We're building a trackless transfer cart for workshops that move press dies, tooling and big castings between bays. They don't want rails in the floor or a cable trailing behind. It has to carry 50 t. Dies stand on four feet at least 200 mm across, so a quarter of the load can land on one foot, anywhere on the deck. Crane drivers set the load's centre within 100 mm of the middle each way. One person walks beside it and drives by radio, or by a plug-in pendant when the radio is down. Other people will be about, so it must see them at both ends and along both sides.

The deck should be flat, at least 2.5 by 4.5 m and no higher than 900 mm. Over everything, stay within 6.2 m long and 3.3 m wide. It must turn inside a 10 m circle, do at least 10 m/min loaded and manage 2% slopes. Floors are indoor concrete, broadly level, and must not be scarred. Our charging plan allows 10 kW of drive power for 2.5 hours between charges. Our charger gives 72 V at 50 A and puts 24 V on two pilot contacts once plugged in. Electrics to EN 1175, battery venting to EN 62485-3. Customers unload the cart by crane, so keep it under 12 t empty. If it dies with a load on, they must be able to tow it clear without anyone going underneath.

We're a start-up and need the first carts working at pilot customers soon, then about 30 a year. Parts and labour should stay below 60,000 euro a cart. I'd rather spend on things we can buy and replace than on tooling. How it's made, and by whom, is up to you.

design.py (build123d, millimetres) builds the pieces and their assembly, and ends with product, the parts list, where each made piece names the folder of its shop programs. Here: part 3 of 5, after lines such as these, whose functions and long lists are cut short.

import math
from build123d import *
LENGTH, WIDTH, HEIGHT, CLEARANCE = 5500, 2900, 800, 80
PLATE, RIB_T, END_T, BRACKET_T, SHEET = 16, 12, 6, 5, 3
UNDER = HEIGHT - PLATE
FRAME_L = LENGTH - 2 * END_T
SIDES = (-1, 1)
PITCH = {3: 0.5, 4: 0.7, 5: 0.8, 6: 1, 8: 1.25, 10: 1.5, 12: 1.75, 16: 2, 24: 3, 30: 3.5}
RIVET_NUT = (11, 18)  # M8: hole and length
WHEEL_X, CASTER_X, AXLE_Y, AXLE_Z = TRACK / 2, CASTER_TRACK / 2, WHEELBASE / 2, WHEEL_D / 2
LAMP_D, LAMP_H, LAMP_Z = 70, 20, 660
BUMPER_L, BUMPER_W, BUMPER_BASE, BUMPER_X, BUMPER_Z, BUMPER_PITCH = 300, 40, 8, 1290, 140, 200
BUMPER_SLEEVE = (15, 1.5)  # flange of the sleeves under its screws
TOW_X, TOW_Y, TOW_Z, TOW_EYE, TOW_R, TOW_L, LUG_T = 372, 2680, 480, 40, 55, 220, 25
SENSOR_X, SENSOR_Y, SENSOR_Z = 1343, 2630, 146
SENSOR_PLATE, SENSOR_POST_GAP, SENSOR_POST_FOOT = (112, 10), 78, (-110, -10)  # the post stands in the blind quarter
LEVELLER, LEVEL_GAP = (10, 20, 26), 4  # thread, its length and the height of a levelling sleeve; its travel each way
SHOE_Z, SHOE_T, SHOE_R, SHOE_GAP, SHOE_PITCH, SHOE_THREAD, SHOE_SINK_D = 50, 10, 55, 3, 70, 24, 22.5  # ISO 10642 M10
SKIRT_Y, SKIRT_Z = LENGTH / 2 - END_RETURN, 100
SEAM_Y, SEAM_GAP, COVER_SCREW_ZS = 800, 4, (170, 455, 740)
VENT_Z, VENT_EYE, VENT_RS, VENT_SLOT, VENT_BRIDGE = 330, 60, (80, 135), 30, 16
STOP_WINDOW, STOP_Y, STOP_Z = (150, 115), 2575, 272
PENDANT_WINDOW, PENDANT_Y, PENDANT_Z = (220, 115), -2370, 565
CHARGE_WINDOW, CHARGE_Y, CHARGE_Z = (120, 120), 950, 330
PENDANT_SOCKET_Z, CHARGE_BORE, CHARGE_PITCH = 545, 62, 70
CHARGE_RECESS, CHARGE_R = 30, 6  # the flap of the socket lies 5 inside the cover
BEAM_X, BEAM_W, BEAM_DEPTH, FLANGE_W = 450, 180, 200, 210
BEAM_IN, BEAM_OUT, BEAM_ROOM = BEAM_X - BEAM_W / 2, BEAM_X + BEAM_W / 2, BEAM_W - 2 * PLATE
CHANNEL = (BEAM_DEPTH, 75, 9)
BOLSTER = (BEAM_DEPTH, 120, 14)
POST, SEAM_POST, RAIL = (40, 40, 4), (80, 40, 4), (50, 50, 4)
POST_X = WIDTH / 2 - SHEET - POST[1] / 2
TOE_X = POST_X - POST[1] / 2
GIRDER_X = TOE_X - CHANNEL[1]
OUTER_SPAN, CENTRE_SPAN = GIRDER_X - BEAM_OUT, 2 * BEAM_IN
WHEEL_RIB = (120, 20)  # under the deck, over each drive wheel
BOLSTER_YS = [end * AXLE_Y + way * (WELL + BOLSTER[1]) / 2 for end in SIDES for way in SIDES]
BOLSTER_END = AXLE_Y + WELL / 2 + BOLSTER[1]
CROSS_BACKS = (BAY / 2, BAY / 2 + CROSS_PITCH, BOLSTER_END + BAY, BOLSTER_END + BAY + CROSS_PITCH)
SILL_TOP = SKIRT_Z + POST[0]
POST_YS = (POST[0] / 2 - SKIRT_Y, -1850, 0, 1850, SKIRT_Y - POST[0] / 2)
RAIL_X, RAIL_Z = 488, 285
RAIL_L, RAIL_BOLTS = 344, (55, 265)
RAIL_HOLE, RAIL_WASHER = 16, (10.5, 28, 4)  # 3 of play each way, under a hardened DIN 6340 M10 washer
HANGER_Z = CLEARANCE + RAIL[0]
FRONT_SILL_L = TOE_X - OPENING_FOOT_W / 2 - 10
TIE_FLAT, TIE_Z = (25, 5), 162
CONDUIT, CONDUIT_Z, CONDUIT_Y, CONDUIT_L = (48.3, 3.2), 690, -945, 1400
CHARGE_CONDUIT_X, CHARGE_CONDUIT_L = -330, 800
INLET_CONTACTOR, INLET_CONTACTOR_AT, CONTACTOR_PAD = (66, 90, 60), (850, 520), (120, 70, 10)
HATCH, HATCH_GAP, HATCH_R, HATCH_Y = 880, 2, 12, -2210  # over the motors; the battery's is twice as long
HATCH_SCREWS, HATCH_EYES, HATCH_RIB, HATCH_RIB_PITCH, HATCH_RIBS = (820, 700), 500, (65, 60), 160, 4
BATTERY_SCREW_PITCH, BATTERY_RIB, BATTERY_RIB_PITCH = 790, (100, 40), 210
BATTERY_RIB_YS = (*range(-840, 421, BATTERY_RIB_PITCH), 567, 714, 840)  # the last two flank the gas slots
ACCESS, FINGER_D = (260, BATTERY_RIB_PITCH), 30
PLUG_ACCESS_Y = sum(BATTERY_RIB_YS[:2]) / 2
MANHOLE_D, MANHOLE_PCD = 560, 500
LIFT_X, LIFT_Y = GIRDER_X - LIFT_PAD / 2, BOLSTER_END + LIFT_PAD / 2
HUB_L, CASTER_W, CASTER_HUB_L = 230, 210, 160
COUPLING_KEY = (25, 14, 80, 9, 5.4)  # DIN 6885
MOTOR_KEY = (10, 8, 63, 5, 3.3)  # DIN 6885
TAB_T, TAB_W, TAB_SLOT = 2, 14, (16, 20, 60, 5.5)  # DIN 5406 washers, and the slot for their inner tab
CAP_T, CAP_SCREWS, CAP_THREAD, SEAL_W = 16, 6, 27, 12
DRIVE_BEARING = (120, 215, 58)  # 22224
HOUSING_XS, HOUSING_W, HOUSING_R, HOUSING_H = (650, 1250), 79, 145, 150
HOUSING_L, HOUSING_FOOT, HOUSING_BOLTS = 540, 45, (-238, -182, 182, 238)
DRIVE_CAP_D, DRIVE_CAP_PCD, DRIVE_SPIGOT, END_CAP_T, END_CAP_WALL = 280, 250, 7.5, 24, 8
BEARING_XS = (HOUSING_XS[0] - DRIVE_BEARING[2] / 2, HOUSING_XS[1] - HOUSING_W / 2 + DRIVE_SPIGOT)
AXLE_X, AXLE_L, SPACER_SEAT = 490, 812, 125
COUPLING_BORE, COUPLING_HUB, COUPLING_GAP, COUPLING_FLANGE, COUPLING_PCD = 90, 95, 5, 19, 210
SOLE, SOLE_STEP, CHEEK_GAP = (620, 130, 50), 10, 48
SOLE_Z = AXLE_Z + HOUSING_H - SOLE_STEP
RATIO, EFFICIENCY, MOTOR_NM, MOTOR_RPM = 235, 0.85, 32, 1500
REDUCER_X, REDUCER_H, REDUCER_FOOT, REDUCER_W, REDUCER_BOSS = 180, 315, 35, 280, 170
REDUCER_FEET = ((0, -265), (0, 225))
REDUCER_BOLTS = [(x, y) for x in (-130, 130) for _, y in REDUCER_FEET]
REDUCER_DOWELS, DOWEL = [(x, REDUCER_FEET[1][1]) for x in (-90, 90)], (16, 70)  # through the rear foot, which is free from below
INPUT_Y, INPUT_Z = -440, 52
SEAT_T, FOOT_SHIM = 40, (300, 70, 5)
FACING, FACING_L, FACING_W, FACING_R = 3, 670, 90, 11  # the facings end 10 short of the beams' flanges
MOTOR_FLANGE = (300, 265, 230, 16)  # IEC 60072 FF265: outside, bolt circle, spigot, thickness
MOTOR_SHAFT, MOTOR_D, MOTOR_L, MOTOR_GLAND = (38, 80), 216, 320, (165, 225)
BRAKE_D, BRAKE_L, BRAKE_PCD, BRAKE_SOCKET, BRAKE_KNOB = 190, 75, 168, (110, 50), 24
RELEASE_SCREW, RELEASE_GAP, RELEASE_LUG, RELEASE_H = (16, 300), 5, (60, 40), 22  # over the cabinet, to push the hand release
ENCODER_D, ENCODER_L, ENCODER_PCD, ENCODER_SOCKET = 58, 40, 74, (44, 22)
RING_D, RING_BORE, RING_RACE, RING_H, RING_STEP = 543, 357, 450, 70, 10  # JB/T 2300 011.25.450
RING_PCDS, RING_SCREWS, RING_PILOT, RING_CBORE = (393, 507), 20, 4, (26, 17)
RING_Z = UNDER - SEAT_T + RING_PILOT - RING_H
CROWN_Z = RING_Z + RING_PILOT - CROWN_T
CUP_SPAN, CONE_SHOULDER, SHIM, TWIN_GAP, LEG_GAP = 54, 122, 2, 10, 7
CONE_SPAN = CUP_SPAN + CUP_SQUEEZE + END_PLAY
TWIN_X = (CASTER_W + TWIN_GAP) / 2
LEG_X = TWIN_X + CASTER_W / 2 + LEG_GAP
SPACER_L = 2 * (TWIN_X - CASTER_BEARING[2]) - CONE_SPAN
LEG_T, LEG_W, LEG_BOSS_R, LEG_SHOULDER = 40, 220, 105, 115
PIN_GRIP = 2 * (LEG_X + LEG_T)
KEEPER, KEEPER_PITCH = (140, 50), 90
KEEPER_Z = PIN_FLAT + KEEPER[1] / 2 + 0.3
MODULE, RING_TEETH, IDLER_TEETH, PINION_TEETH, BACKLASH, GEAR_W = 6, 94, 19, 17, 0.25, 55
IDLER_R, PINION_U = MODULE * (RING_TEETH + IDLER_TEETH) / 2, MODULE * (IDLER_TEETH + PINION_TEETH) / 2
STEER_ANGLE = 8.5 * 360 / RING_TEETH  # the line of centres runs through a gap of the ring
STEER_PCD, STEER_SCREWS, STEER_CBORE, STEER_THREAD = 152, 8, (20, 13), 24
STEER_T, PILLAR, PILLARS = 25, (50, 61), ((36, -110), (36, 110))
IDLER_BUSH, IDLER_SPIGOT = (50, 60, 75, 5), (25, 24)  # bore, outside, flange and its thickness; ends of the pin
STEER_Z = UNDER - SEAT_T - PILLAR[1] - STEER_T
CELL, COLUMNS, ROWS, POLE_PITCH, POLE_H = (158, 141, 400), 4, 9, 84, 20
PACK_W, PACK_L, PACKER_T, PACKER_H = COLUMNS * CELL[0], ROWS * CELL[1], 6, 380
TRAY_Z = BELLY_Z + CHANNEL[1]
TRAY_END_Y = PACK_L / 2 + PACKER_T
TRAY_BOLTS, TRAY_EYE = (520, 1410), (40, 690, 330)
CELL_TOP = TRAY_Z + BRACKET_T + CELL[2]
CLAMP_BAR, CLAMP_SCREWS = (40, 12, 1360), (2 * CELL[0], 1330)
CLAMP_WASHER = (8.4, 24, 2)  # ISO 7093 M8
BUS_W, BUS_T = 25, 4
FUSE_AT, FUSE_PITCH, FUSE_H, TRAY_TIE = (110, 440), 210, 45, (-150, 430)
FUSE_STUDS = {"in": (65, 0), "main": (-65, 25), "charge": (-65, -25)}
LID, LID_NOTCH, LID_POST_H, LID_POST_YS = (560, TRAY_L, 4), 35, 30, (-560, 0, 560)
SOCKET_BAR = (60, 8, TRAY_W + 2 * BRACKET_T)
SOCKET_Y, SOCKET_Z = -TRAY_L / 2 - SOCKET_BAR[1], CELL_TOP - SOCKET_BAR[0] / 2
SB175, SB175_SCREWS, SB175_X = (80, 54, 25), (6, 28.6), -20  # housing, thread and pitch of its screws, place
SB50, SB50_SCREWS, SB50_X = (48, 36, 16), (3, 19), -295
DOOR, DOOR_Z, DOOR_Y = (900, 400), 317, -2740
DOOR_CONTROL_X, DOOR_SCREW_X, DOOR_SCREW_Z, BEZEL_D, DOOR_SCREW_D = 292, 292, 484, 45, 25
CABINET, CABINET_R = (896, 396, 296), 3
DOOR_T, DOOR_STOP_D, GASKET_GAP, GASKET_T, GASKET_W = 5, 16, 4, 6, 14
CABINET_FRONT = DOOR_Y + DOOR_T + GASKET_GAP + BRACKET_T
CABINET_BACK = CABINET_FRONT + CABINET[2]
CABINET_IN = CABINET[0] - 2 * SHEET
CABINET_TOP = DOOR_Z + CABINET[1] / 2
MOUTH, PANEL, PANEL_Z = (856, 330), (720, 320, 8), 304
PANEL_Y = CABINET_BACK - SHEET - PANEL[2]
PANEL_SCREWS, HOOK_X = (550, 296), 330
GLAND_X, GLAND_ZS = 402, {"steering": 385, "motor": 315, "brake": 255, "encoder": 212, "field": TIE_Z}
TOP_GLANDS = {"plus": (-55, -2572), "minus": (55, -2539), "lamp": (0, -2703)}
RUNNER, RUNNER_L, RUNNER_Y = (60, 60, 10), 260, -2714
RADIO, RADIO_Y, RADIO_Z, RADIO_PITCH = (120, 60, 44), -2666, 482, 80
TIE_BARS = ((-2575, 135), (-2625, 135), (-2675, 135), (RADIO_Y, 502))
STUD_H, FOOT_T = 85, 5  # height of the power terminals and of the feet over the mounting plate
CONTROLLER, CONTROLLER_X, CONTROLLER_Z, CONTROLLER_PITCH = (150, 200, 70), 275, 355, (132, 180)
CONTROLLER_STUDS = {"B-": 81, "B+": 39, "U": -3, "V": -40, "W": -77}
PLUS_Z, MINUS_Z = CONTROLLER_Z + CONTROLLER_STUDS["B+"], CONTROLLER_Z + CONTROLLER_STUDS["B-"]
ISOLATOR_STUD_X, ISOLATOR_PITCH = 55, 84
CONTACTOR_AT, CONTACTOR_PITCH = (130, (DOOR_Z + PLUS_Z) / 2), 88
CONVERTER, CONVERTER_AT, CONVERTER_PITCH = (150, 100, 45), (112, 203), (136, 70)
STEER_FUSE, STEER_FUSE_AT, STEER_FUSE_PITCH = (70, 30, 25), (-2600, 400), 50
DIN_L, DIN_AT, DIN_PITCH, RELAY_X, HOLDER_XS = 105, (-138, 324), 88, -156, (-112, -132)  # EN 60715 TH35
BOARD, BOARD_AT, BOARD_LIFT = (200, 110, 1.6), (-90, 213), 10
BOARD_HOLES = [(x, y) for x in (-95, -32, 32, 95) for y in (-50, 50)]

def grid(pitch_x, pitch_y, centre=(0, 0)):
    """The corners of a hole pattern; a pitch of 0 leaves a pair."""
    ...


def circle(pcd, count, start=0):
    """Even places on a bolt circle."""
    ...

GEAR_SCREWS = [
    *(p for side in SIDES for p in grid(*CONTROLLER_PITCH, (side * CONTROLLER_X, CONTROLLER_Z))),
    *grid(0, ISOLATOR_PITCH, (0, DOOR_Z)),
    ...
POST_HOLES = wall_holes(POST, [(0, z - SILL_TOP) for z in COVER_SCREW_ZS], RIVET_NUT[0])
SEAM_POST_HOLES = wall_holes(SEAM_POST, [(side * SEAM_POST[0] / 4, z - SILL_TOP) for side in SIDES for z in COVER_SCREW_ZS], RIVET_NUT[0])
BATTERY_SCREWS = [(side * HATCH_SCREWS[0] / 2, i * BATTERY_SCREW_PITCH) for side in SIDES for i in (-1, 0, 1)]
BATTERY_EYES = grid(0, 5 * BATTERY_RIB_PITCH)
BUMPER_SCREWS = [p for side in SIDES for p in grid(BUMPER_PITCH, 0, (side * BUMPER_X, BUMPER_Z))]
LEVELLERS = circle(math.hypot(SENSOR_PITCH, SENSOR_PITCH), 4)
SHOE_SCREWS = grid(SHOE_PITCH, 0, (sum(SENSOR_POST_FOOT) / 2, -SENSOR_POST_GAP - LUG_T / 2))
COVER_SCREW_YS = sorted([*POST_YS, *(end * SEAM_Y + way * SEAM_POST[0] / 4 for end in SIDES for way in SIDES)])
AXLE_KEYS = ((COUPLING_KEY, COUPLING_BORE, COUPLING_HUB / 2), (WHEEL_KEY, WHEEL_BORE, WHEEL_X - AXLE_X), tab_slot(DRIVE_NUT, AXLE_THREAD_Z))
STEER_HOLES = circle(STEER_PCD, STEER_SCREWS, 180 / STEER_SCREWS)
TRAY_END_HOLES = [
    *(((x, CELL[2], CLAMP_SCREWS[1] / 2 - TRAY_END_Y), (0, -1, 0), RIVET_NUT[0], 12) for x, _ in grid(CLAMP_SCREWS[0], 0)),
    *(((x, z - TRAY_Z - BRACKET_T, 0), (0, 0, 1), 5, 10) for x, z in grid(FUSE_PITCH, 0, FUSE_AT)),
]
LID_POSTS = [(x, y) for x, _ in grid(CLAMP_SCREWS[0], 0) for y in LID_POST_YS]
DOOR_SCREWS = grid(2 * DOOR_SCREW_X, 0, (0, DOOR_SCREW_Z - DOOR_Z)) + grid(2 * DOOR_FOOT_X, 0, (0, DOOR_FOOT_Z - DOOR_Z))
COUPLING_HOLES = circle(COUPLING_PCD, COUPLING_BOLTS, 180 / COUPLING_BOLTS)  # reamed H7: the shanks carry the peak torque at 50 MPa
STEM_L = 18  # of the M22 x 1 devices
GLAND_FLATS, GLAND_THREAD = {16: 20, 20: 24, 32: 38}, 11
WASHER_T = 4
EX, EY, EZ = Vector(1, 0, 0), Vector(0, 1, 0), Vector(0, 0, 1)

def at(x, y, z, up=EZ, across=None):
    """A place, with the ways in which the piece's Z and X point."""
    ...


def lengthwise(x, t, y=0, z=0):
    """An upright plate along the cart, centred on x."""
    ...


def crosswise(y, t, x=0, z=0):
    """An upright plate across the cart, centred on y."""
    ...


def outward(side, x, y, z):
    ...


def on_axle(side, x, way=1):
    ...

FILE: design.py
def on_pin(side, x, way=1):
    return at(side * CASTER_X + x, AXLE_Y, AXLE_Z, way * EX, EZ)


def on_swivel(z):
    return [at(side * CASTER_X, AXLE_Y, z) for side in SIDES]


def on_idler(side):
    """The underside of a steering plate, with X along the line of centres."""
    way = (side * EX).rotate(Axis.Z, side * STEER_ANGLE)
    return at(*(Vector(side * CASTER_X, AXLE_Y, STEER_Z) + IDLER_R * way), EZ, way)


def on_corners(z):
    """The axes of the scanners, front right and rear left."""
    return [at(-end * SENSOR_X, end * SENSOR_Y, z, EZ, end * EY) for end in SIDES]


def on_panel(x, z, height=0):
    return at(x, PANEL_Y - height, z, -EY)


def on(bases, points=((0, 0),), z=0, flip=False):
    """Places on other places: a pattern at height z, upside down if flipped."""
    return [base * at(x, y, z, -EZ if flip else EZ) for base in bases for x, y in points]


def in_holes(bases, holes):
    return [base * at(*place, -Vector(way)) for base in bases for place, way, _, _ in holes]


def in_keyway(base, key, d, z):
    return base * at(d / 2 - key[3], 0, z, EX, EZ)


GRID_Z = UNDER - BEAM_DEPTH / 2
OUTER_XS = (-GIRDER_X, BEAM_OUT)
DECK_RIB_X = BEAM_OUT + OUTER_SPAN / 2
HANGER_YS = (RAIL_L + (RAIL[1] - FRAME_L) / 2, (FRAME_L - RAIL[1]) / 2)
CROSS_TIE_YS = [y - end * (RAIL[1] + TIE_FLAT[1]) / 2 for end, y in zip(SIDES, HANGER_YS)]
CHARGE_TIE_YS, CHARGE_TIE_Z = (-480, 0, 480), 670
LAMP_TIES = ((RAIL_X, 280), (160, 360))
MOTOR_Y, MOTOR_Z = INPUT_Y - AXLE_Y, AXLE_Z + INPUT_Z
LEVER_Y = MOTOR_Y - MOTOR_L - BRAKE_SOCKET[1] - BRAKE_KNOB / 2
CELL_XS = [(i - (COLUMNS - 1) / 2) * CELL[0] for i in range(COLUMNS)]
CELL_YS = [(j - (ROWS - 1) / 2) * CELL[1] for j in range(ROWS)]
POLE_Y, POLE_Z = CELL_YS[-1] + POLE_PITCH / 2, CELL_TOP + POLE_H
PACKER_Z = CELL_TOP - CELL[2] / 2

places = {
    "Pierced web": [lengthwise(-x, PLATE) for x in (BEAM_IN + PLATE / 2, BEAM_OUT - PLATE / 2)],
    "Beam web": [lengthwise(x, PLATE) for x in (BEAM_IN + PLATE / 2, BEAM_OUT - PLATE / 2)],
    "Top flange": [at(-BEAM_X, 0, UNDER, -EZ, -EX), at(BEAM_X, 0, UNDER - PLATE)],
    "Bottom flange": [at(s * BEAM_X, 0, 0, EZ, EY) for s in SIDES],
    "Beam rib": [crosswise(y + e * (BOLSTER[1] - BOLSTER[2]) / 2, RIB_T, s * BEAM_X, UNDER - PLATE) for s in SIDES for y in BOLSTER_YS for e in SIDES],
    "Belly rib": [crosswise(e * (y + CHANNEL[2] / 2), RIB_T, s * BEAM_X, UNDER - PLATE) for s in SIDES for y in CROSS_BACKS[:2] for e in SIDES],
    "Drive bolster": [at(-BEAM_IN, y, GRID_Z, EX, EZ) for y in BOLSTER_YS[:2]],
    "Caster bolster": [at(-BEAM_IN, y, GRID_Z, EX, EZ) for y in BOLSTER_YS[2:]],
    "Outer bolster": [at(x, y, GRID_Z, EX, EZ) for x in OUTER_XS for y in BOLSTER_YS],
    "Cross member": [at(x, e * y, GRID_Z, EX, -e * EZ) for x in OUTER_XS for e in SIDES for y in CROSS_BACKS],

    "Centre member": [at(-BEAM_IN, e * CROSS_BACKS[i], GRID_Z, EX, -e * EZ) for e, i in ((-1, 3), (1, 2), (1, 3))],
    "Tray bearer": [at(-BEAM_IN, e * TRAY_BOLTS[1] / 2, TRAY_Z, EX, -EY) for e in (-1, 0, 1)],
    "Side girder": [at(s * GIRDER_X, -FRAME_L / 2, GRID_Z, EY, s * EZ) for s in SIDES],
    "Deck rib": [lengthwise(s * DECK_RIB_X, RIB_T, y, UNDER) for s in SIDES for y in (-CROSS_BACKS[2], -CROSS_BACKS[0], BOLSTER_END)],
    "Notched rib": [at(s * DECK_RIB_X - e * RIB_T / 2, e * (CROSS_BACKS[i] + CHANNEL[2]), UNDER, e * EX, e * EY) for s in SIDES for e in SIDES for i in range(3)],
    "Wheel rib": [lengthwise(s * WHEEL_X, WHEEL_RIB[1], -AXLE_Y, UNDER) for s in SIDES],
    "Rear rib": [lengthwise(0, RIB_T, BOLSTER_END, UNDER)],
    "Notched rear rib": [at(-RIB_T / 2, CROSS_BACKS[2] + CHANNEL[2], UNDER, EX, EY)],
    "Pedestal cheek": [lengthwise(s * (x + e * (CHEEK_GAP + PLATE) / 2), PLATE, -AXLE_Y, SOLE_Z + SOLE[2]) for s in SIDES for x in HOUSING_XS for e in SIDES],
    "Pedestal sole": [at(s * x, -AXLE_Y, SOLE_Z, EZ, EY) for s in SIDES for x in HOUSING_XS],
    "Reducer seat": [at(0, -AXLE_Y, AXLE_Z + REDUCER_H + FOOT_SHIM[2] - FACING)],
    "Caster seat": [at(s * CASTER_X, AXLE_Y, UNDER - SEAT_T, EZ, s * EX) for s in SIDES],
    "Deck plate": [at(0, 0, HEIGHT, -EZ, -EX), at(0, 0, UNDER)],
    "Front plate": [at(0, -LENGTH / 2, 0, EY, -EX)],
    "Rear plate": [at(0, LENGTH / 2, 0, -EY)],
    "Lifting plate": [outward(s, TOE_X, e * AXLE_Y, UNDER) for s in SIDES for e in SIDES],
    "Post": [at(s * POST_X, y, SILL_TOP, EZ, s * EY) for s in SIDES for y in POST_YS],
    "Seam post": [at(s * POST_X, e * SEAM_Y, SILL_TOP, EZ, s * EY) for s in SIDES for e in SIDES],
    "Side sill": [at(s * POST_X, -SKIRT_Y, SKIRT_Z + POST[0] / 2, EY) for s in SIDES],
    "Front sill": [at(s * TOE_X, -HANGER_YS[1], CLEARANCE + RAIL[0] / 2, -s * EX) for s in SIDES],
    "Rear sill": [at(-TOE_X, HANGER_YS[1], CLEARANCE + RAIL[0] / 2, EX)],
    "Corner angle": [at(s * TOE_X, e * SKIRT_Y, CLEARANCE, EZ, s * EX if s == e else e * EY) for s in SIDES for e in SIDES],
    "Hanger": [at(s * RAIL_X, y, HANGER_Z) for s in SIDES for y in HANGER_YS],
    "Cabinet rail": [at(s * RAIL_X, -FRAME_L / 2, RAIL_Z, EY) for s in SIDES],
    "Side tie rail": [at(s * (TOE_X - TIE_FLAT[1] / 2), -SKIRT_Y, TIE_Z, EY, EZ) for s in SIDES],
    "Cross tie rail": [at(s * (RAIL_X - RAIL[0] / 2), y, TIE_Z, s * EX, EZ) for s in SIDES for y in CROSS_TIE_YS],
    "Tie bridge": [
        *(at(-BEAM_IN, y, CHARGE_TIE_Z + END_T / 2, -EZ, EY) for y in CHARGE_TIE_YS),
        at(LAMP_TIES[0][0] - END_T / 2, FRAME_L / 2 - RAIL[1], LAMP_TIES[0][1], EX, EZ),
        at(LAMP_TIES[1][0], FRAME_L / 2, LAMP_TIES[1][1] + END_T / 2, -EZ),
    ],
    "Main conduit": [at(0, CONDUIT_Y, CONDUIT_Z, -EY)],
    "Charge conduit": [at(CHARGE_CONDUIT_X, SEAM_Y, CHARGE_Z, -EX)],
    "Stop plate": [outward(s, TOE_X - BRACKET_T, e * STOP_Y, STOP_Z) for s in SIDES for e in SIDES],
    "Pendant plate": [outward(s, TOE_X, PENDANT_Y, PENDANT_SOCKET_Z) for s in SIDES],
    "Charge plate": [outward(-1, TOE_X - BRACKET_T - CHARGE_RECESS, CHARGE_Y, CHARGE_Z)],
    "Contactor pad": [at(-BEAM_IN, *INLET_CONTACTOR_AT, EX)],
    "Sensor plate": on_corners(SENSOR_Z + LEVEL_GAP),
    "Sensor post": [corner * at(0, -SENSOR_POST_GAP, 0, -EY) for corner in on_corners(0)],
    "Sensor shoe": on_corners(SHOE_Z),
    "Sensor": [corner * at(0, 0, 0, EZ, EX - EY) for corner in on_corners(SENSOR_Z)],
    "Levelling sleeve": on(on_corners(SENSOR_Z), LEVELLERS),
    "Tow lug": [lengthwise(s * TOW_X, LUG_T, TOW_Y, TOW_Z) for s in SIDES],
    "Lifting pad": [at(s * LIFT_X, e * LIFT_Y, UNDER - SEAT_T) for s in SIDES for e in SIDES],
    "Well rib": [crosswise(e * AXLE_Y + way * ACCESS[1] / 2, HATCH_RIB[1], 0, UNDER) for e in SIDES for way in SIDES],
    "Hatch": [at(0, HATCH_Y, UNDER)],
    "Hatch rib": [crosswise(HATCH_Y + (i - (HATCH_RIBS - 1) / 2) * HATCH_RIB_PITCH, HATCH_RIB[1], 0, UNDER) for i in range(HATCH_RIBS)],
    "Battery hatch": [at(0, 0, UNDER)],
    "Battery rib": [crosswise(y, BATTERY_RIB[1], 0, UNDER) for y in BATTERY_RIB_YS],
    "Access cover": [at(x, y, UNDER) for x, y in (*grid(2 * REDUCER_X, 0, (0, -AXLE_Y)), (0, PLUG_ACCESS_Y))],
    "Caster cover": on_swivel(UNDER),
    "Front cover": [lengthwise(s * (WIDTH - SHEET) / 2, SHEET) for s in SIDES],
    "Vent guard": [outward(s, WIDTH / 2 - 2 * SHEET, e * AXLE_Y, VENT_Z) for s in SIDES for e in SIDES],
    "Bumper": [at(s * BUMPER_X - BUMPER_L / 2, e * LENGTH / 2, BUMPER_Z, EX, -e * EZ) for e in SIDES for s in SIDES],
    "Bumper sleeve": [at(x, e * (LENGTH / 2 + BUMPER_BASE), z, e * EY) for e in SIDES for x, z in BUMPER_SCREWS],
    "Cover screw": [outward(s, WIDTH / 2, y, z) for s in SIDES for y in COVER_SCREW_YS for z in COVER_SCREW_ZS],
    "Drive wheel": [on_axle(s, WHEEL_X) for s in SIDES],
    "Drive axle": [on_axle(s, AXLE_X) for s in SIDES],
    "Axle spacer": [on_axle(s, WHEEL_X + HUB_L / 2) for s in SIDES],
    "Seal sleeve": [on_axle(s, AXLE_X + COUPLING_HUB) for s in SIDES],
    "Bearing inner": [on_axle(s, x) for s in SIDES for x in BEARING_XS],
    "Bearing housing": [outward(s, x - HOUSING_W / 2, -AXLE_Y, AXLE_Z) for s in SIDES for x in HOUSING_XS],
    "Seal cap": [on_axle(s, HOUSING_XS[i] + way * HOUSING_W / 2, way) for s in SIDES for i, way in ((0, -1), (0, 1), (1, -1))],
    "End cap": [on_axle(s, HOUSING_XS[1] + HOUSING_W / 2) for s in SIDES],
    "Axle washer": [on_axle(s, BEARING_XS[1] + DRIVE_BEARING[2]) for s in SIDES],
    "Coupling half": [on_axle(s, AXLE_X - COUPLING_GAP / 2, way) for s in SIDES for way in (1, -1)],
    "Reducer case": [at(s * REDUCER_X, -AXLE_Y, AXLE_Z) for s in SIDES],
    "Reducer output": [on_axle(s, REDUCER_X) for s in SIDES],
    "Reducer input": [at(s * REDUCER_X, MOTOR_Y, MOTOR_Z, EY, s * EX) for s in SIDES],
    "Motor stator": [at(s * REDUCER_X, MOTOR_Y, MOTOR_Z, -EY, s * EX) for s in SIDES],
    "Brake magnet": [at(s * REDUCER_X, MOTOR_Y - MOTOR_L, MOTOR_Z, -EY, EZ) for s in SIDES],
    "Slewing inner": on_swivel(RING_Z),
    "Fork crown": on_swivel(CROWN_Z),
    "Fork leg": [lengthwise(s * CASTER_X + e * (LEG_X + LEG_T / 2), LEG_T, AXLE_Y, AXLE_Z) for s in SIDES for e in SIDES],
    "Caster wheel": [on_pin(s, e * TWIN_X) for s in SIDES for e in SIDES],
    "Caster pin": [on_pin(s, -PIN_GRIP / 2) for s in SIDES],
    "Pin spacer": [on_pin(s, -SPACER_L / 2) for s in SIDES],
    "End spacer": [on_pin(s, e * (LEG_X - SHIM), -e) for s in SIDES for e in SIDES],
    "Cone spacer": [on_pin(s, e * TWIN_X - CONE_SPAN / 2) for s in SIDES for e in SIDES],
    "Fork shim": [on_pin(s, e * LEG_X, -e) for s in SIDES for e in SIDES],
    "Bearing cone": [on_pin(s, e * TWIN_X + way * CONE_SPAN / 2, way) for s in SIDES for e in SIDES for way in SIDES],
    "Bearing cup": [on_pin(s, e * TWIN_X + way * CUP_SPAN / 2, way) for s in SIDES for e in SIDES for way in SIDES],
    "Keeper": [at(s * CASTER_X - PIN_GRIP / 2, AXLE_Y, AXLE_Z + KEEPER_Z, -EX) for s in SIDES],
    "Steering plate": [on_idler(s) for s in SIDES],
    "Battery tray": [at(0, 0, TRAY_Z)],
    "Tray end": [at(0, e * TRAY_END_Y, TRAY_Z + BRACKET_T, e * EY, -e * EX) for e in SIDES],
    "Side packer": [lengthwise(s * (PACK_W + PACKER_T) / 2, PACKER_T, 0, PACKER_Z) for s in SIDES],
    "End packer": [crosswise(e * (PACK_L + PACKER_T) / 2, PACKER_T, 0, PACKER_Z) for e in SIDES],
    "Cell": [at(x, y, TRAY_Z + BRACKET_T) for x in CELL_XS for y in CELL_YS],
    "Cell link": [at(x, y + CELL[1] / 2, POLE_Z, EZ, EY) for x in CELL_XS for y in CELL_YS[:-1]],
    "Column link": [at(x + CELL[0] / 2, POLE_Y * (-1) ** i, POLE_Z) for i, x in enumerate(CELL_XS[:-1])],
    "Clamp bar": [at(x, -CLAMP_BAR[2] / 2, CELL_TOP + CLAMP_BAR[1] / 2, EY) for x, _ in grid(CLAMP_SCREWS[0], 0)],
    "Clamp washer": [at(x, y, CELL_TOP + CLAMP_BAR[1]) for x, y in grid(*CLAMP_SCREWS)],
    "Fuse block": [at(FUSE_AT[0], -TRAY_END_Y - BRACKET_T, FUSE_AT[1], -EY)],
    "Tray bridge": [at(TRAY_TIE[0], -TRAY_END_Y - BRACKET_T, TRAY_TIE[1] + END_T / 2, -EZ)],
    "Socket bar": [at(-SOCKET_BAR[2] / 2, SOCKET_Y + SOCKET_BAR[1] / 2, SOCKET_Z, EX, EZ)],
    "Battery socket": [at(SB175_X, SOCKET_Y, SOCKET_Z, -EY)],
    "Tray socket": [at(SB50_X, SOCKET_Y, SOCKET_Z, -EY, EZ)],
    "Battery lid": [at(0, 0, CELL_TOP + CLAMP_BAR[1] + LID_POST_H)],
    "Cabinet shell": [at(0, CABINET_BACK, DOOR_Z, -EY)],
    "Radio side": [at(-CABINET_IN / 2, CABINET_BACK, DOOR_Z, -EX, -EY)],
    "Cabinet side": [at(CABINET[0] / 2, CABINET_BACK, DOOR_Z, -EX, -EY)],
    "Cabinet frame": [at(0, CABINET_FRONT, DOOR_Z, -EY)],
    "Cabinet runner": [at(s * CABINET[0] / 2, RUNNER_Y + (1 + s) * RUNNER_L / 2, RAIL_Z + RAIL[1] / 2, -s * EY, s * EX) for s in SIDES],
    "Tie bar": [at(-CABINET_IN / 2, y, z, EX) for y, z in TIE_BARS],
    "Release lug": [crosswise(CABINET_BACK - 1.5 * PLATE, PLATE, s * REDUCER_X, CABINET_TOP + RELEASE_H) for s in SIDES],
    "Release screw": [at(s * REDUCER_X, LEVER_Y - RELEASE_GAP - RELEASE_SCREW[1], CABINET_TOP + RELEASE_H, -EY) for s in SIDES],
    "Mounting plate": [on_panel(0, PANEL_Z, -PANEL[2])],
    "Door": [at(0, DOOR_Y + DOOR_T, DOOR_Z, -EY)],
    "Door hook": [lengthwise(s * HOOK_X, BRACKET_T, DOOR_Y + DOOR_T, PANEL_Z - MOUTH[1] / 2) for s in SIDES],
    "Controller": [on_panel(s * CONTROLLER_X, CONTROLLER_Z) for s in SIDES],
    "Isolator": [on_panel(0, DOOR_Z)],
    "Contactor": [on_panel(*CONTACTOR_AT)],
    "Insulator": [on_panel(ISOLATOR_STUD_X, MINUS_Z)],
    "Converter": [on_panel(*CONVERTER_AT)],
    "DIN rail": [on_panel(*DIN_AT)],
    "Safety relay": [on_panel(RELAY_X, DIN_AT[1])],
    "Control fuse": [on_panel(x, DIN_AT[1]) for x in HOLDER_XS],
    "Plus busbar": [on_panel(0, PLUS_Z, STUD_H)],
    "Minus busbar": [on_panel(0, MINUS_Z, STUD_H)],
    "Isolator link": [on_panel(0, DOOR_Z, STUD_H)],
    "Control board": [on_panel(*BOARD_AT, BOARD_LIFT)],
    "Radio": [outward(-1, CABINET[0] / 2, RADIO_Y, RADIO_Z)],
    "Steering fuse": [at(s * CABINET_IN / 2, *STEER_FUSE_AT, -s * EX) for s in SIDES],
    "Steering gland": [at(s * GLAND_X, CABINET_BACK, GLAND_ZS["steering"], EY) for s in SIDES],
    "Motor gland": [at(s * GLAND_X, CABINET_BACK, GLAND_ZS["motor"], EY) for s in SIDES],
    "Brake gland": [at(s * GLAND_X, CABINET_BACK, GLAND_ZS["brake"], EY) for s in SIDES],
    "Encoder gland": [at(s * GLAND_X, CABINET_BACK, GLAND_ZS["encoder"], EY) for s in SIDES],
    "Field gland": [at(s * GLAND_X, CABINET_BACK, GLAND_ZS["field"], EY) for s in SIDES],
    "Battery gland": [at(*TOP_GLANDS[pole], CABINET_TOP) for pole in ("plus", "minus")],
    "Lamp gland": [at(*TOP_GLANDS["lamp"], CABINET_TOP)],
    "Rail washer": [at(s * RAIL_X, y - FRAME_L / 2, RAIL_Z - RAIL[1] / 2, -EZ) for s in SIDES for y in RAIL_BOLTS],
    "Warning lamp": [at(0, e * LENGTH / 2, LAMP_Z, e * EY) for e in SIDES],
}
places |= {
    "Middle cover": places["Front cover"],
    "Charge cover": places["Front cover"][:1],
    "Rear cover": places["Front cover"][1:],
    "Conduit bush": [
        places[name][0] * at(0, 0, z, way * EZ)
        for name, length in (("Main conduit", CONDUIT_L), ("Charge conduit", CHARGE_CONDUIT_L))
        for z, way in zip((0, length), SIDES)
    ],
    "Sill plug": on(places["Front sill"], z=FRONT_SILL_L),
    "Sensor screw": on(places["Levelling sleeve"], z=LEVELLER[2]),
    "Shoe screw": on(places["Sensor shoe"], SHOE_SCREWS, flip=True),
    "Rail bolt": on(places["Rail washer"], z=RAIL_WASHER[2]),
    "Inlet contactor": on(places["Contactor pad"], z=CONTACTOR_PAD[2]),
    "Contactor screw": on(places["Contactor pad"], grid(CONTACTOR_PITCH, 0), CONTACTOR_PAD[2] + FOOT_T),
    "Deck screw": [
        *on(places["Hatch"], grid(*HATCH_SCREWS), PLATE),
        *on(places["Battery hatch"], BATTERY_SCREWS, PLATE),
        *on(places["Caster cover"], circle(MANHOLE_PCD, 4, 45), PLATE),
    ],
    "Eye plug": on(places["Hatch"], grid(HATCH_EYES, 0), PLATE) + on(places["Battery hatch"], BATTERY_EYES, PLATE) + on(places["Caster cover"], z=PLATE),
    "Lifting plug": on(places["Lifting pad"], z=SEAT_T + PLATE),
    "Bumper screw": on(places["Bumper sleeve"], z=BUMPER_SLEEVE[1]),
    "Post nut": in_holes(places["Post"], POST_HOLES),
    "Seam nut": in_holes(places["Seam post"], SEAM_POST_HOLES),
    "Clamp nut": in_holes(places["Tray end"], TRAY_END_HOLES[:2]),
    "Clamp screw": on(places["Clamp washer"], z=CLAMP_WASHER[2]),
    "Tray nut": on(places["Battery tray"], grid(*TRAY_BOLTS), -CHANNEL[2], flip=True),
    "Drive tread": places["Drive wheel"],
    "Caster tread": places["Caster wheel"],
    "Wheel key": [in_keyway(axle, *AXLE_KEYS[1]) for axle in places["Drive axle"]],
    "Coupling key": [in_keyway(half, COUPLING_KEY, COUPLING_BORE, (COUPLING_GAP + COUPLING_HUB) / 2) for half in places["Coupling half"]],
    "Bearing outer": places["Bearing inner"],
    "Axle seal": on(places["Seal cap"], z=CAP_T - SEAL_W),
    "Seal cap bolt": on(places["Seal cap"], circle(DRIVE_CAP_PCD, CAP_SCREWS), CAP_T),
    "End cap bolt": on(places["End cap"], circle(DRIVE_CAP_PCD, CAP_SCREWS), END_CAP_T),
    "Axle nut": on(places["Axle washer"], z=TAB_T),
    "Grease nipple": [housing * at(HOUSING_R, 0, HOUSING_W / 2, EX) for housing in places["Bearing housing"]],
    "Housing washer": on(places["Pedestal sole"], [(x, 0) for x in HOUSING_BOLTS], SOLE_STEP - HOUSING_FOOT, flip=True),
    "Reducer washer": on(places["Reducer case"], REDUCER_BOLTS, REDUCER_H - REDUCER_FOOT, flip=True),
    "Coupling bolt": on(places["Coupling half"][::2], COUPLING_HOLES, COUPLING_FLANGE),
    "Coupling nut": on(places["Coupling half"][1::2], COUPLING_HOLES, COUPLING_FLANGE),
    "Reducer cap": places["Reducer output"],
    "Reducer shim": on(places["Reducer case"], REDUCER_FEET, REDUCER_H),
    "Dowel": on(places["Reducer case"], REDUCER_DOWELS, REDUCER_H - DOWEL[1] / 2),
    "Motor rotor": places["Motor stator"],
    "Motor key": [in_keyway(motor, MOTOR_KEY, MOTOR_SHAFT[0], -MOTOR_SHAFT[1] / 2 - 2) for motor in places["Motor stator"]],
    "Motor bolt": on(places["Motor stator"], circle(MOTOR_FLANGE[1], 4, 45), MOTOR_FLANGE[3]),
    "Brake disc": on(places["Motor stator"], z=MOTOR_L),
    "Brake screw": on(places["Brake magnet"], circle(BRAKE_PCD, 4, 45), BRAKE_L),
    "Encoder body": on(places["Brake magnet"], z=BRAKE_L),
    "Encoder hub": on(places["Motor stator"], z=MOTOR_L + BRAKE_L),
    "Encoder screw": on(places["Brake magnet"], grid(0, ENCODER_PCD), BRAKE_L + FOOT_T),
    "Slewing outer": places["Slewing inner"],
    "Crown bolt": on(places["Slewing inner"], circle(RING_PCDS[1], RING_SCREWS), RING_H - RING_STEP - RING_CBORE[1]),
    "Ring screw": on(on_swivel(UNDER - RING_CBORE[1]), circle(RING_PCDS[0], RING_SCREWS)),
    "Steering drive": [on_idler(s) * at(PINION_U, 0, 0, EZ, -s * EY) for s in SIDES],
    "Steering pinion": [on_idler(s) * at(PINION_U, 0, 0, EZ, -EX) for s in SIDES],
    "Steering screw": on(on(places["Steering plate"], [(PINION_U, 0)]), STEER_HOLES, STEER_T - STEER_CBORE[1]),
    "Steering pillar": on(places["Steering plate"], PILLARS, STEER_T),
    "Pillar bolt": on(places["Steering plate"], PILLARS, flip=True),
    "Idler pin": on(places["Steering plate"], z=STEER_T),
    "Idler bush": on(places["Steering plate"], z=STEER_T),
    "Idler": [on_idler(s) * at(0, 0, STEER_T + IDLER_BUSH[3], EZ, -EX) for s in SIDES],
    "Hub seal": on(places["Bearing cup"], z=(CASTER_HUB_L - CUP_SPAN) / 2 - SEAL_W),
    "Pin washer": on(places["Caster pin"], z=PIN_GRIP),
    "Pin nut": on(places["Caster pin"], z=PIN_GRIP + TAB_T),
    "Keeper bolt": on(places["Keeper"], grid(KEEPER_PITCH, 0), PLATE),
    "Pole bolt": on(places["Cell"], grid(0, POLE_PITCH), CELL[2] + POLE_H + BUS_T),
    "Tray bolt": on(places["Battery tray"], grid(*TRAY_BOLTS), BRACKET_T),
    "Fuse screw": on(places["Fuse block"], grid(FUSE_PITCH, 0), FOOT_T),
    "Battery socket screw": on(places["Battery socket"], grid(0, SB175_SCREWS[1]), SB175[2]),
    "Tray socket screw": on(places["Tray socket"], grid(0, SB50_SCREWS[1]), SB50[2]),
    "Lid post": on(places["Battery lid"], LID_POSTS, -LID_POST_H),
    "Lid screw": on(places["Battery lid"], LID_POSTS, LID[2]),
    "Holder screw": on(places["Steering fuse"], grid(STEER_FUSE_PITCH, 0), -SHEET, flip=True),
    "Fuse nut": on(places["Fuse block"], FUSE_STUDS.values(), FUSE_H + BUS_T),
    "Panel screw": on(places["Mounting plate"], grid(*PANEL_SCREWS), -SHEET, flip=True),
    "Gear screw": [on_panel(x, z, FOOT_T) for x, z in GEAR_SCREWS[:-2]],
    "DIN screw": [on_panel(x, z, 1) for x, z in GEAR_SCREWS[-2:]],
    "Terminal nut": [
        *on(places["Controller"], [(0, y) for y in CONTROLLER_STUDS.values()], STUD_H + BUS_T),
        *on(places["Isolator"], grid(2 * ISOLATOR_STUD_X, 0), STUD_H + BUS_T),
        *on(places["Contactor"], grid(0, PLUS_Z - DOOR_Z), STUD_H + BUS_T),
        *on(places["Insulator"], z=STUD_H + BUS_T),
    ],
    "Board spacer": on(places["Control board"], BOARD_HOLES, -BOARD_LIFT),
    "Board screw": on(places["Control board"], BOARD_HOLES, BOARD[2]),
    "Radio screw": on(places["Radio"], grid(RADIO_PITCH, 0), -SHEET, flip=True),
    "Gland nut 32": on(places["Motor gland"] + places["Field gland"], z=-SHEET, flip=True),
    "Gland nut 20": on(places["Battery gland"] + places["Steering gland"], z=-SHEET, flip=True),
    "Gland nut 16": on(places["Brake gland"] + places["Encoder gland"] + places["Lamp gland"], z=-SHEET, flip=True),
    "Door stop": on(places["Cabinet frame"], DOOR_SCREWS, BRACKET_T),
    "Isolator spindle": places["Isolator"],
    "Door gasket": on(places["Door"], z=-GASKET_T),
    "Door screw": on(places["Door"], DOOR_SCREWS[:2], DOOR_T),
    "Door foot screw": on(places["Door"], DOOR_SCREWS[2:], DOOR_T),
    "Key switch": on(places["Door"], [(-DOOR_CONTROL_X, 0)], DOOR_T),
    "Isolator knob": on(places["Door"], z=DOOR_T),
    "Knob seal": on(places["Door"], z=DOOR_T),
    "Knob screw": on(places["Door"], z=DOOR_T + 19),
    "Charge gauge": on(places["Door"], [(DOOR_CONTROL_X, 0)], DOOR_T),
    "Stop button": on(places["Stop plate"], z=BRACKET_T),
    "Contact block": places["Stop plate"],
    "Pendant socket": on(places["Pendant plate"][:1], z=BRACKET_T),
    "Mode switch": on(places["Pendant plate"][1:], z=BRACKET_T),
    "Panel nut": [
        *on(places["Door"], grid(2 * DOOR_CONTROL_X, 0), flip=True),
        *on(places["Pendant plate"], flip=True),
        *on(places["Warning lamp"], z=-END_T, flip=True),
    ],
    "Charge socket": on(places["Charge plate"], z=BRACKET_T),
    "Socket screw": on(places["Charge plate"], grid(CHARGE_PITCH, CHARGE_PITCH), BRACKET_T + FOOT_T),
}
places |= {
    "Housing bolt": on(places["Housing washer"], z=WASHER_T),
    "Reducer bolt": on(places["Reducer washer"], z=WASHER_T),
    "Terminal cap": places["Terminal nut"] + places["Fuse nut"],
}


def copies(piece, name):
    return [place * piece for place in places[name]]


# What the pieces are

S355, S235 = "structural steel S355", "mild steel S235"
YELLOW, GREY, DARK, BLACK, BLUE = "#f8dc0a paint", "#6c6974 paint", "#524a52 paint", "#1e1c1e paint", "#3c6488 paint"
SPHERICAL = "spherical roller bearing 22224, 120x215x58"
TAPERED = "tapered roller bearing 32022 X, 110x170x38"
SLEWING = "sealed slewing ring bearing 011.25.450, 357x576x70, 94 hardened teeth of module 6, inner ring tapped"
STEERING = "servo gear motor 72 V 1 kW 1500 rpm with driver, absolute encoder, brake with latching hand release, winding square, planetary 200:1, 2.4 kN m, hardened pinion 17 x module 6"
REDUCER = "helical-bevel gearbox reducer, shaft height 315, 235:1, 8 kN m, 12 kN m peak"
MOTOR = "brushless DC motor 72 V 5 kW 1500 rpm, flange FF265"
BRAKE = "spring-applied brake 45 N m, 24 V 50 W, with hand release"
ENCODER = "hollow-shaft encoder 1024 lines with commutation tracks, 5 V"
ISOLATOR = "battery isolator switch 96 V 250 A, quarter turn with detents"
THIN_NUT = 5


def made(folder, material, finish):
    return {"folder": folder, "material": material, "finish": finish}


def bought(name, finish, grams, tapped=(), material=None):
    return {"bought": name, "finish": finish, "grams": grams, "threads": list(tapped)} | ({"material": material} if material else {})


def threads(male, d, z0, z1, points=((0, 0),), pitch=None):
    return [{"male": male, "d": d, "pitch": pitch or PITCH[d], "from": [x, y, z0], "to": [x, y, z1]} for x, y in points]


def stud_threads(points):
    return threads(True, 8, STUD_H, STUD_H + 18, points)


def gland(d):
    return bought(f"cable gland M{d}x1.5", "black plastic", d, threads(True, d, 0, -GLAND_THREAD, pitch=1.5), "PA6")


def thin_nut(d, pitch):
    return bought(f"lock nut M{d}x{pitch}", "black plastic", 3, threads(False, d, 0, THIN_NUT, pitch=pitch), "PA6-GF30")


TREAD = ("rubber PU", "#6e3018 plastic")  # urethane rubber (AU, ISO 1629) of 95 Shore A, cast hot onto the primed rim
LIP_SEAL = bought("shaft seal DIN 3760 A 140x170x12", "black rubber", 110, material="rubber NBR")  # free, it is 0.4 larger outside and its lip 2 smaller
SHIM_PACK = bought("shim rings DIN 988 110x140, pack of 2 mm", "steel", 92)  # chosen to fill the fork
BLIND_NUT = bought("knurled rivet nut M8, small countersunk head", "zinc steel", 6, threads(False, 8, 10 - RIVET_NUT[1], -RIVET_NUT[1]))
TERMINAL_NUT = bought("hexagon nut M8 with captive conical spring washer", "zinc steel", 8, threads(False, 8, 0, 8.8))
STEM_THREAD = threads(True, 22, 0, -STEM_L, pitch=1)
FLANGE_THREADS = [
    {"male": False, "d": 12, "pitch": PITCH[12], "from": [x, INPUT_Y, INPUT_Z + z], "to": [x, INPUT_Y + 20, INPUT_Z + z]}
    for x, z in circle(MOTOR_FLANGE[1], 4, 45)
]

# How they are joined
#
# Welds are MAG fillets of 0.7 x the thinner wall; the deck's seam is a butt weld, ground flush.
# The two hatch ribs beside the gas slots are welded on their far sides only: a fillet toward the slots would close their ends.
# The fork legs are welded through, and frame and forks stress-relieved before their seats are machined: no step lists bevels or oven
# Screws of the running gear are class 10.9; all but the electrical ones are set with medium threadlocker, which no join lists

HANDS = ("left", "right")

TWINS = ("left outer caster", "left inner caster", "right inner caster", "right outer caster")


def every(*pieces):
    return [f"{piece}-{i + 1}" for piece in pieces for i in range(len(places[piece]))]


def share(index, shares, *pieces):
    """One of several equal shares of the copies of each piece."""
    return [name for piece in pieces for i, name in enumerate(every(piece)) if i * shares // len(places[piece]) == index]


def half(hand, *pieces):
    """The copies on the left (0) or on the right (1)."""
    return share(hand, 2, *pieces)


def join(how, firsts, seconds):
    """Each of the firsts to each of the seconds."""
    return [[a, b, how] for a in firsts for b in seconds]


def join_in_turn(how, firsts, seconds):
    """Equal shares of the firsts to one of the seconds after another."""
    return [[a, seconds[i * len(seconds) // len(firsts)], how] for i, a in enumerate(firsts)]


WEBS = (every("Pierced web"), every("Beam web"))
WHEEL_COVERS = ["Front cover-1", "Charge cover-1", "Front cover-2", "Rear cover-1"]
CENTRE_PIECES = every("Drive bolster", "Caster bolster", "Centre member", "Tray bearer")


def side_joins(hand):
    inner, outer = WEBS[hand][:1], WEBS[hand][1:]

    def own(*pieces):
        return half(hand, *pieces)

    members, bolsters = own("Cross member"), own("Outer bolster")
    return [
        *join("weld", CENTRE_PIECES + every("Reducer seat", "Well rib"), inner),
        *join("weld", every("Well rib"), own("Deck plate")),
        *join("weld", own("Wheel rib"), bolsters[:2] + own("Deck plate")),
        *join("weld", own("Lifting pad"), own("Side girder", "Deck plate")),
        *join_in_turn("weld", own("Lifting pad"), bolsters[::3]),
        *join("weld", own("Beam rib", "Belly rib", "Top flange", "Bottom flange"), WEBS[hand]),
        *join("weld", own("Outer bolster", "Cross member"), outer + own("Side girder")),
        *join_in_turn("weld", own("Notched rib"), members[:3] + members[4:7]),
        *join_in_turn("weld", own("Notched rib"), [members[1], bolsters[1], members[3], members[5], bolsters[2], members[7]]),
        *join_in_turn("weld", [members[2], bolsters[0], members[0], members[4], bolsters[3], members[6]], own("Deck rib")),
        *join("weld", own("Caster seat"), outer + bolsters[2:] + own("Side girder")),
        *join_in_turn("weld", own("Pedestal cheek"), own("Pedestal sole")),
        *join("weld", own("Pedestal cheek"), bolsters[:2]),
        *join("weld", own("Deck rib", "Notched rib", "Side girder", "Outer bolster", "Cross member", "Lifting plate") + WEBS[hand] + every("Front plate", "Rear plate"), own("Deck plate")),
        *join("weld", own("Post", "Seam post"), own("Side girder", "Side sill", "Side tie rail")),
        *join("weld", own("Lifting plate", "Pendant plate") + every("Front plate", "Rear plate"), own("Side girder")),
        *join_in_turn("weld", own("Stop plate"), own("Post")[:: len(POST_YS) - 1]),
        *join("weld", own("Hanger", "Tow lug"), own("Bottom flange")),
        *join_in_turn("weld", own("Cross tie rail"), own("Hanger")),
        *join("weld", own("Cross tie rail"), own("Side tie rail")),
        *join("weld", own("Hanger")[:1], own("Cabinet rail")),
        *join("weld", own("Front sill", "Cabinet rail"), every("Front plate")),
        *join("weld", own("Corner angle"), own("Side sill")),
        *join_in_turn("weld", own("Corner angle"), own("Front sill") + every("Rear sill")),
        *join("press", own("Drive wheel", "Bearing inner", "Wheel key") + own("Coupling half")[:1] + own("Coupling key")[:1], own("Drive axle")),
        *join("press", own("Coupling half")[1:] + own("Coupling key")[1:], own("Reducer output")),
        *join("weld", own("Fork leg"), own("Fork crown")),
        *join("press", own("Idler bush"), own("Idler")),
        *join("press", own("Idler pin"), own("Steering plate")),
    ]


JOINS = [
    *side_joins(0),
    *side_joins(1),
    ["Deck plate-1", "Deck plate-2", "weld"],
    *join("weld", every("Rear rib", "Notched rear rib"), every("Deck plate") + ["Centre member-2"]),
    ["Rear rib-1", "Caster bolster-2", "weld"],
    ["Notched rear rib-1", "Centre member-3", "weld"],
    *join("weld", every("Reducer seat", "Main conduit"), every("Drive bolster")),
    *join("weld", every("Charge conduit"), WEBS[0]),
    *join("weld", every("Tie bridge")[:3], WEBS[0][:1]),
    ["Tie bridge-4", "Hanger-4", "weld"],
    *join("weld", ["Tie bridge-5", "Rear sill-1", "Hanger-2", "Hanger-4"], every("Rear plate")),
    ["Charge plate-1", "Seam post-2", "weld"],
    ["Contactor pad-1", "Pierced web-1", "weld"],
    *join_in_turn("weld", every("Sensor plate"), every("Sensor post")),
    *join("weld", ["Sensor post-1"], ["Front sill-2", "Cross member-12"]),
    *join("weld", ["Sensor post-2"], ["Rear sill-1", "Cross member-8"]),
    *join_in_turn("weld", every("Hatch rib"), every("Hatch")),
    *join("weld", every("Battery rib"), every("Battery hatch")),
    *join("rests", every("Access cover")[:2], every("Well rib")[:2]),
    *join("rests", every("Access cover")[2:], every("Battery rib")[:2]),
    *join_in_turn("press", every("Terminal cap"), every("Terminal nut", "Fuse nut")),
    *join_in_turn("overmould", every("Drive tread", "Caster tread"), every("Drive wheel", "Caster wheel")),
    *join_in_turn("press", every("Axle seal"), every("Seal cap")),
    *join_in_turn("press", every("Bearing cup"), every("Caster wheel")),
    *join_in_turn("press", every("Hub seal"), every("Caster wheel")),
    *join_in_turn("press", every("Dowel"), every("Reducer case")),
    *join("press", every("Dowel"), every("Reducer seat")),
    *join_in_turn("press", every("Motor key"), every("Motor rotor")),
    *join_in_turn("press", every("Encoder hub"), every("Motor rotor")),  # it slides on, and its own clamping ring holds it
    *join_in_turn("crimp", every("Post nut"), every("Post")),
    *join_in_turn("crimp", every("Seam nut"), every("Seam post")),
    *join_in_turn("crimp", every("Clamp nut"), every("Tray end")),
    *join_in_turn("weld", every("Tray nut"), 2 * every("Tray bearer")[::2]),
    *join_in_turn("weld", every("Vent guard"), WHEEL_COVERS),
    ["Tray bridge-1", "Tray end-1", "weld"],
    *join("weld", every("Tray end", "Socket bar"), every("Battery tray")),
    *join("glue", every("Side packer"), every("Battery tray")),
    *join_in_turn("glue", every("End packer"), every("Tray end")),
    *join("rests", every("Cell"), every("Battery tray")),
    *join("weld", every("Cabinet shell", "Cabinet frame", "Tie bar"), every("Radio side", "Cabinet side")),
    *join("weld", every("Cabinet frame", "Release lug"), every("Cabinet shell")),
    *join_in_turn("weld", every("Cabinet runner"), every("Radio side", "Cabinet side")),
    *join("weld", every("Door stop"), every("Cabinet frame")),
    *join_in_turn("press", every("Conduit bush"), every("Main conduit", "Charge conduit")),
    *join_in_turn("press", every("Sill plug"), every("Front sill")),
    *join("weld", every("Door hook"), every("Door")),
    *join("glue", every("Door gasket", "Knob seal"), every("Door")),
    *join("snap", every("Safety relay", "Control fuse"), every("DIN rail")),
]


# What moves


def bodies(hand):
    name = HANDS[hand]
    return {
        f"{name} wheel": half(
            hand, "Drive wheel", "Drive tread", "Drive axle", "Wheel key", "Axle spacer", "Seal sleeve", "Bearing inner", "Axle washer", "Axle nut",
            "Coupling half", "Coupling key", "Coupling bolt", "Coupling nut", "Reducer output",
        ),
        f"{name} rotor": half(hand, "Motor rotor", "Motor key", "Reducer input", "Brake disc", "Encoder hub"),
        f"{name} fork": half(
            hand, "Fork crown", "Fork leg", "Slewing outer", "Crown bolt", "Caster pin", "Pin spacer",
            "End spacer", "Cone spacer", "Fork shim", "Bearing cone", "Pin washer", "Pin nut", "Keeper", "Keeper bolt",
        ),
        f"{name} idler": half(hand, "Idler", "Idler bush"),
        f"{name} pinion": half(hand, "Steering pinion"),
        **{TWINS[i]: share(i, 4, "Caster wheel", "Caster tread", "Bearing cup", "Hub seal") for i in (2 * hand, 2 * hand + 1)},
    }


def joints(hand):
    name, side = HANDS[hand], SIDES[hand]

    def hinge(joint, parent, body, point, axis):
        return {"name": f"{name} {joint}", "type": "hinge", "on": parent, "moves": f"{name} {body}", "at": point, "axis": axis}

    return [
        hinge("wheel", "frame", "wheel", [side * WHEEL_X, -AXLE_Y, AXLE_Z], EX),
        hinge("rotor", "frame", "rotor", [side * REDUCER_X, MOTOR_Y, MOTOR_Z], EY),
        hinge("swivel", "frame", "fork", [side * CASTER_X, AXLE_Y, RING_Z + RING_H / 2], EZ),
        hinge("idler", "frame", "idler", places["Idler"][hand].position + GEAR_W / 2 * EZ, EZ),
        hinge("pinion", "frame", "pinion", places["Steering pinion"][hand].position, EZ),
        hinge("outer caster", f"{name} fork", "outer caster", [side * (CASTER_X + TWIN_X), AXLE_Y, AXLE_Z], EX),
        hinge("inner caster", f"{name} fork", "inner caster", [side * (CASTER_X - TWIN_X), AXLE_Y, AXLE_Z], EX),
    ]


def couples(hand):
    def couple(follows, drive, ratio, *pieces):
        return {"follows": f"{HANDS[hand]} {follows}", "drive": f"{HANDS[hand]} {drive}", "ratio": ratio, "between": half(hand, *pieces)}

    return [
        couple("rotor", "wheel", RATIO, "Reducer input", "Reducer output") | {"unit": True},
        couple("idler", "swivel", -RING_TEETH / IDLER_TEETH, "Idler", "Slewing outer"),
        couple("pinion", "idler", -IDLER_TEETH / PINION_TEETH, "Steering pinion", "Idler"),
    ]


# Order of assembly


def put(names, way=None, travel=150):
    step = {"put": [names] if isinstance(names, str) else names}
    return step if way is None else step | {"from": way, "travel": travel}


def group(name, *steps):
    return {"group": name, "steps": list(steps)}


def frame_steps():
    beams = [
        group(
            f"{name} beam",
            put(WEBS[hand][0]),
            put(half(hand, "Beam rib", "Belly rib"), SIDES[hand] * EX),
            put(WEBS[hand][1], SIDES[hand] * EX),
            put(half(hand, "Top flange"), EZ),
            put(half(hand, "Bottom flange"), -EZ, 500),
        )
        for hand, name in enumerate(HANDS)
    ]
    pedestals = [group(f"pedestal {i + 1}", put(share(i, 4, "Pedestal sole")), put(share(i, 4, "Pedestal cheek"), EZ)) for i in range(4)]
    mounts = [group(f"scanner mount {i + 1}", put(half(i, "Sensor post")), put(half(i, "Sensor plate"), -end * EX)) for i, end in enumerate(SIDES)]
    steps = [
        put("@left beam"),
        put(CENTRE_PIECES, EZ, 800),
        put("Contactor pad-1", EX),
        put(every("Tray nut"), -EZ),
        put(every("Rear rib", "Notched rear rib"), EX, 450),
        put("@right beam", EX),
        put("Reducer seat-1", EZ, 250),
        {"put": ["Main conduit-1"], "path": [[0, 1500, 0], [0, 0, 200]]},
        put("Charge conduit-1", -EX, 300),
        put(every("Well rib"), EZ),
    ]
    for hand, side in enumerate(SIDES):
        steps += [
            put(half(hand, "Outer bolster", "Cross member"), EZ, 250),
            put(half(hand, "Caster seat"), EZ),
            *(put(f"@pedestal {2 * hand + i}", -EZ, 700) for i in (1, 2)),
            put(half(hand, "Notched rib"), side * EX, 450),
            put(half(hand, "Side girder"), side * EX),
            put(half(hand, "Lifting pad"), EZ),
            put(half(hand, "Deck plate"), EZ),
            put(half(hand, "Deck rib", "Wheel rib", "Hanger", "Tow lug"), -EZ, 700),
            put(half(hand, "Post", "Seam post", "Lifting plate", "Pendant plate"), side * EX),
            put(half(hand, "Stop plate", "Cabinet rail") + every("Charge plate")[hand:], -EZ, 400),
            put(half(hand, "Side sill", "Side tie rail"), -EZ, 250),
            put(half(hand, "Cross tie rail"), -EZ),
        ]
    steps += [
        put("Front plate-1", -EY),
        put("Rear plate-1", EY),
        put(every("Front sill", "Rear sill"), -EZ),
        put(every("Corner angle"), -EZ),
        *(put(f"@scanner mount {i}", -EZ, 600) for i in (1, 2)),
        put(every("Tie bridge")[:3], EZ, 200),
        {"put": every("Tie bridge")[3:], "path": [[0, -80, 0], [0, 0, -500]]},
    ]
    return [*beams, *pedestals, *mounts, group("frame", *steps), put("@frame")]


def sealed_cap(cap, seal, way):
    return group(f"sealed {cap}", put(cap), put(seal, way, 40))


BOLT_WAYS = [[math.copysign(150, -side * y) * EY for _, y in COUPLING_HOLES] for side in SIDES]


def drive_steps(hand):
    name, out = HANDS[hand], SIDES[hand] * EX

    def own(*pieces):
        return half(hand, *pieces)

    caps, housings, halves, keys = own("Seal cap"), own("Bearing housing"), own("Coupling half"), own("Coupling key")
    bearings = [list(rings) for rings in zip(own("Bearing inner"), own("Bearing outer"))]
    cap_bolts = [share(3 * hand + i, 6, "Seal cap bolt") for i in range(3)]
    return [
        group(f"{name} tyred wheel", put(own("Drive wheel")), {"put": own("Drive tread"), "in_place": "poured"}),
        *(sealed_cap(*parts) for parts in zip(caps, own("Axle seal"), (-out, out, -out))),
        group(
            f"{name} inner box",
            put(housings[0]),
            put(bearings[0], out),
            put(f"@sealed {caps[0]}", -out),
            put(cap_bolts[0], -out),
            put(f"@sealed {caps[1]}", out),
            put(cap_bolts[1], out),
            put(own("Grease nipple")[0], SIDES[hand] * EY),
        ),
        group(
            f"{name} outer box",
            put(housings[1]),
            put(f"@sealed {caps[2]}", -out),
            put(cap_bolts[2], -out),
            put(bearings[1], out),
            put(own("Grease nipple")[1], SIDES[hand] * EY),
        ),
        group(
            f"{name} wheel set",
            put(own("Drive axle")),
            put(own("Wheel key"), EZ, 40),
            put(f"@{name} tyred wheel", out, 500),
            put(own("Axle spacer"), out, 220),
            put(f"@{name} outer box", out, 220),
            put(own("Axle washer"), out),
            put(own("Axle nut"), out),
            put(own("End cap"), out),
            put(own("End cap bolt"), out),
            put(f"@{name} inner box", -out, 250),
            put(own("Seal sleeve"), -out),
            put(keys[0], EZ, 300),
            put(halves[0], -out),
        ),
        group(f"{name} motor", put(own("Motor stator", "Motor rotor")), put(own("Motor key"), out, 220)),
        group(
            f"{name} gear motor",
            put(own("Reducer case", "Reducer output", "Reducer input", "Reducer cap")),
            put(f"@{name} motor", -EY),
            put(own("Motor bolt"), -EY, 460),
            put(own("Brake magnet", "Brake disc"), -EY),
            put(own("Brake screw"), -EY),
            put(own("Encoder body", "Encoder hub"), -EY),
            put(own("Encoder screw"), -EY),
            put(keys[1], EZ, 350),
            put(halves[1], out),
            put(own("Reducer shim"), EZ),
        ),
        put(f"@{name} wheel set", -EZ, 650),
        put(own("Housing washer"), -EZ, 450),
        put(own("Housing bolt"), -EZ, 500),
        put(f"@{name} gear motor", -EZ, 650),
        put(own("Reducer washer"), -EZ, 600),
        put(own("Reducer bolt"), -EZ, 650),
        *({"put": [bolt], "path": [68 * out, way, -450 * EZ]} for bolt, way in zip(own("Coupling bolt"), BOLT_WAYS[hand])),
        *({"put": [nut], "path": [-32 * out, way, -450 * EZ]} for nut, way in zip(own("Coupling nut"), BOLT_WAYS[1 - hand])),
        put(own("Dowel"), -EZ, 650),  # foot and seat are drilled and reamed together, with the coupling lined up
    ]


def twin_group(index, inward):
    """One caster wheel with its bearings, packed with grease and closed from the side that faces its twin."""

    def own(*pieces):
        return share(index, 4, *pieces)

    def close(way):
        i = int(way.X > 0)
        return [put([own("Bearing cone")[i], own("Bearing cup")[i]], way), put(own("Hub seal")[i], way)]

    cast_on = {"put": own("Caster tread"), "in_place": "poured"}
    return group(TWINS[index], put(own("Caster wheel")), cast_on, *close(-inward), put(own("Cone spacer"), inward), *close(inward))


def caster_steps(hand):
    name = HANDS[hand]

    def own(*pieces):
        return half(hand, *pieces)

    first, second = TWINS[2 * hand : 2 * hand + 2]
    return [
        twin_group(2 * hand, EX),
        twin_group(2 * hand + 1, -EX),
        group(
            f"{name} twins",
            put(f"@{first}"),
            put(own("Pin spacer"), EX),
            put(f"@{second}", EX),
            *(put(own(piece)[i], way * EX) for piece in ("End spacer", "Fork shim") for i, way in enumerate(SIDES)),
        ),
        group(
            f"{name} caster",
            put(own("Fork crown")),
            put(own("Fork leg"), -EZ),
            put(own("Slewing inner", "Slewing outer"), EZ),
            put(own("Crown bolt"), EZ),
            put(f"@{name} twins", -EZ, 450),
            put(own("Caster pin"), -EX, 600),
            put(own("Keeper"), -EX),
            put(own("Keeper bolt"), -EX),
            put(own("Pin washer"), EX),
            put(own("Pin nut"), EX),
        ),
        group(f"{name} bushed idler", put(own("Idler")), put(own("Idler bush"), -EZ)),
        group(
            f"{name} steering",
            put(own("Steering plate")),
            put(own("Idler pin"), EZ),
            put(own("Steering drive", "Steering pinion"), -EZ),
            put(own("Steering screw"), EZ),
            put(own("Steering pillar"), EZ),
            put(f"@{name} bushed idler", EZ),
        ),
        put(f"@{name} steering", -EZ, 780),
        put(own("Pillar bolt"), -EZ, 780),
        put(f"@{name} caster", -EZ, 760),
        put(own("Ring screw"), EZ),
    ]
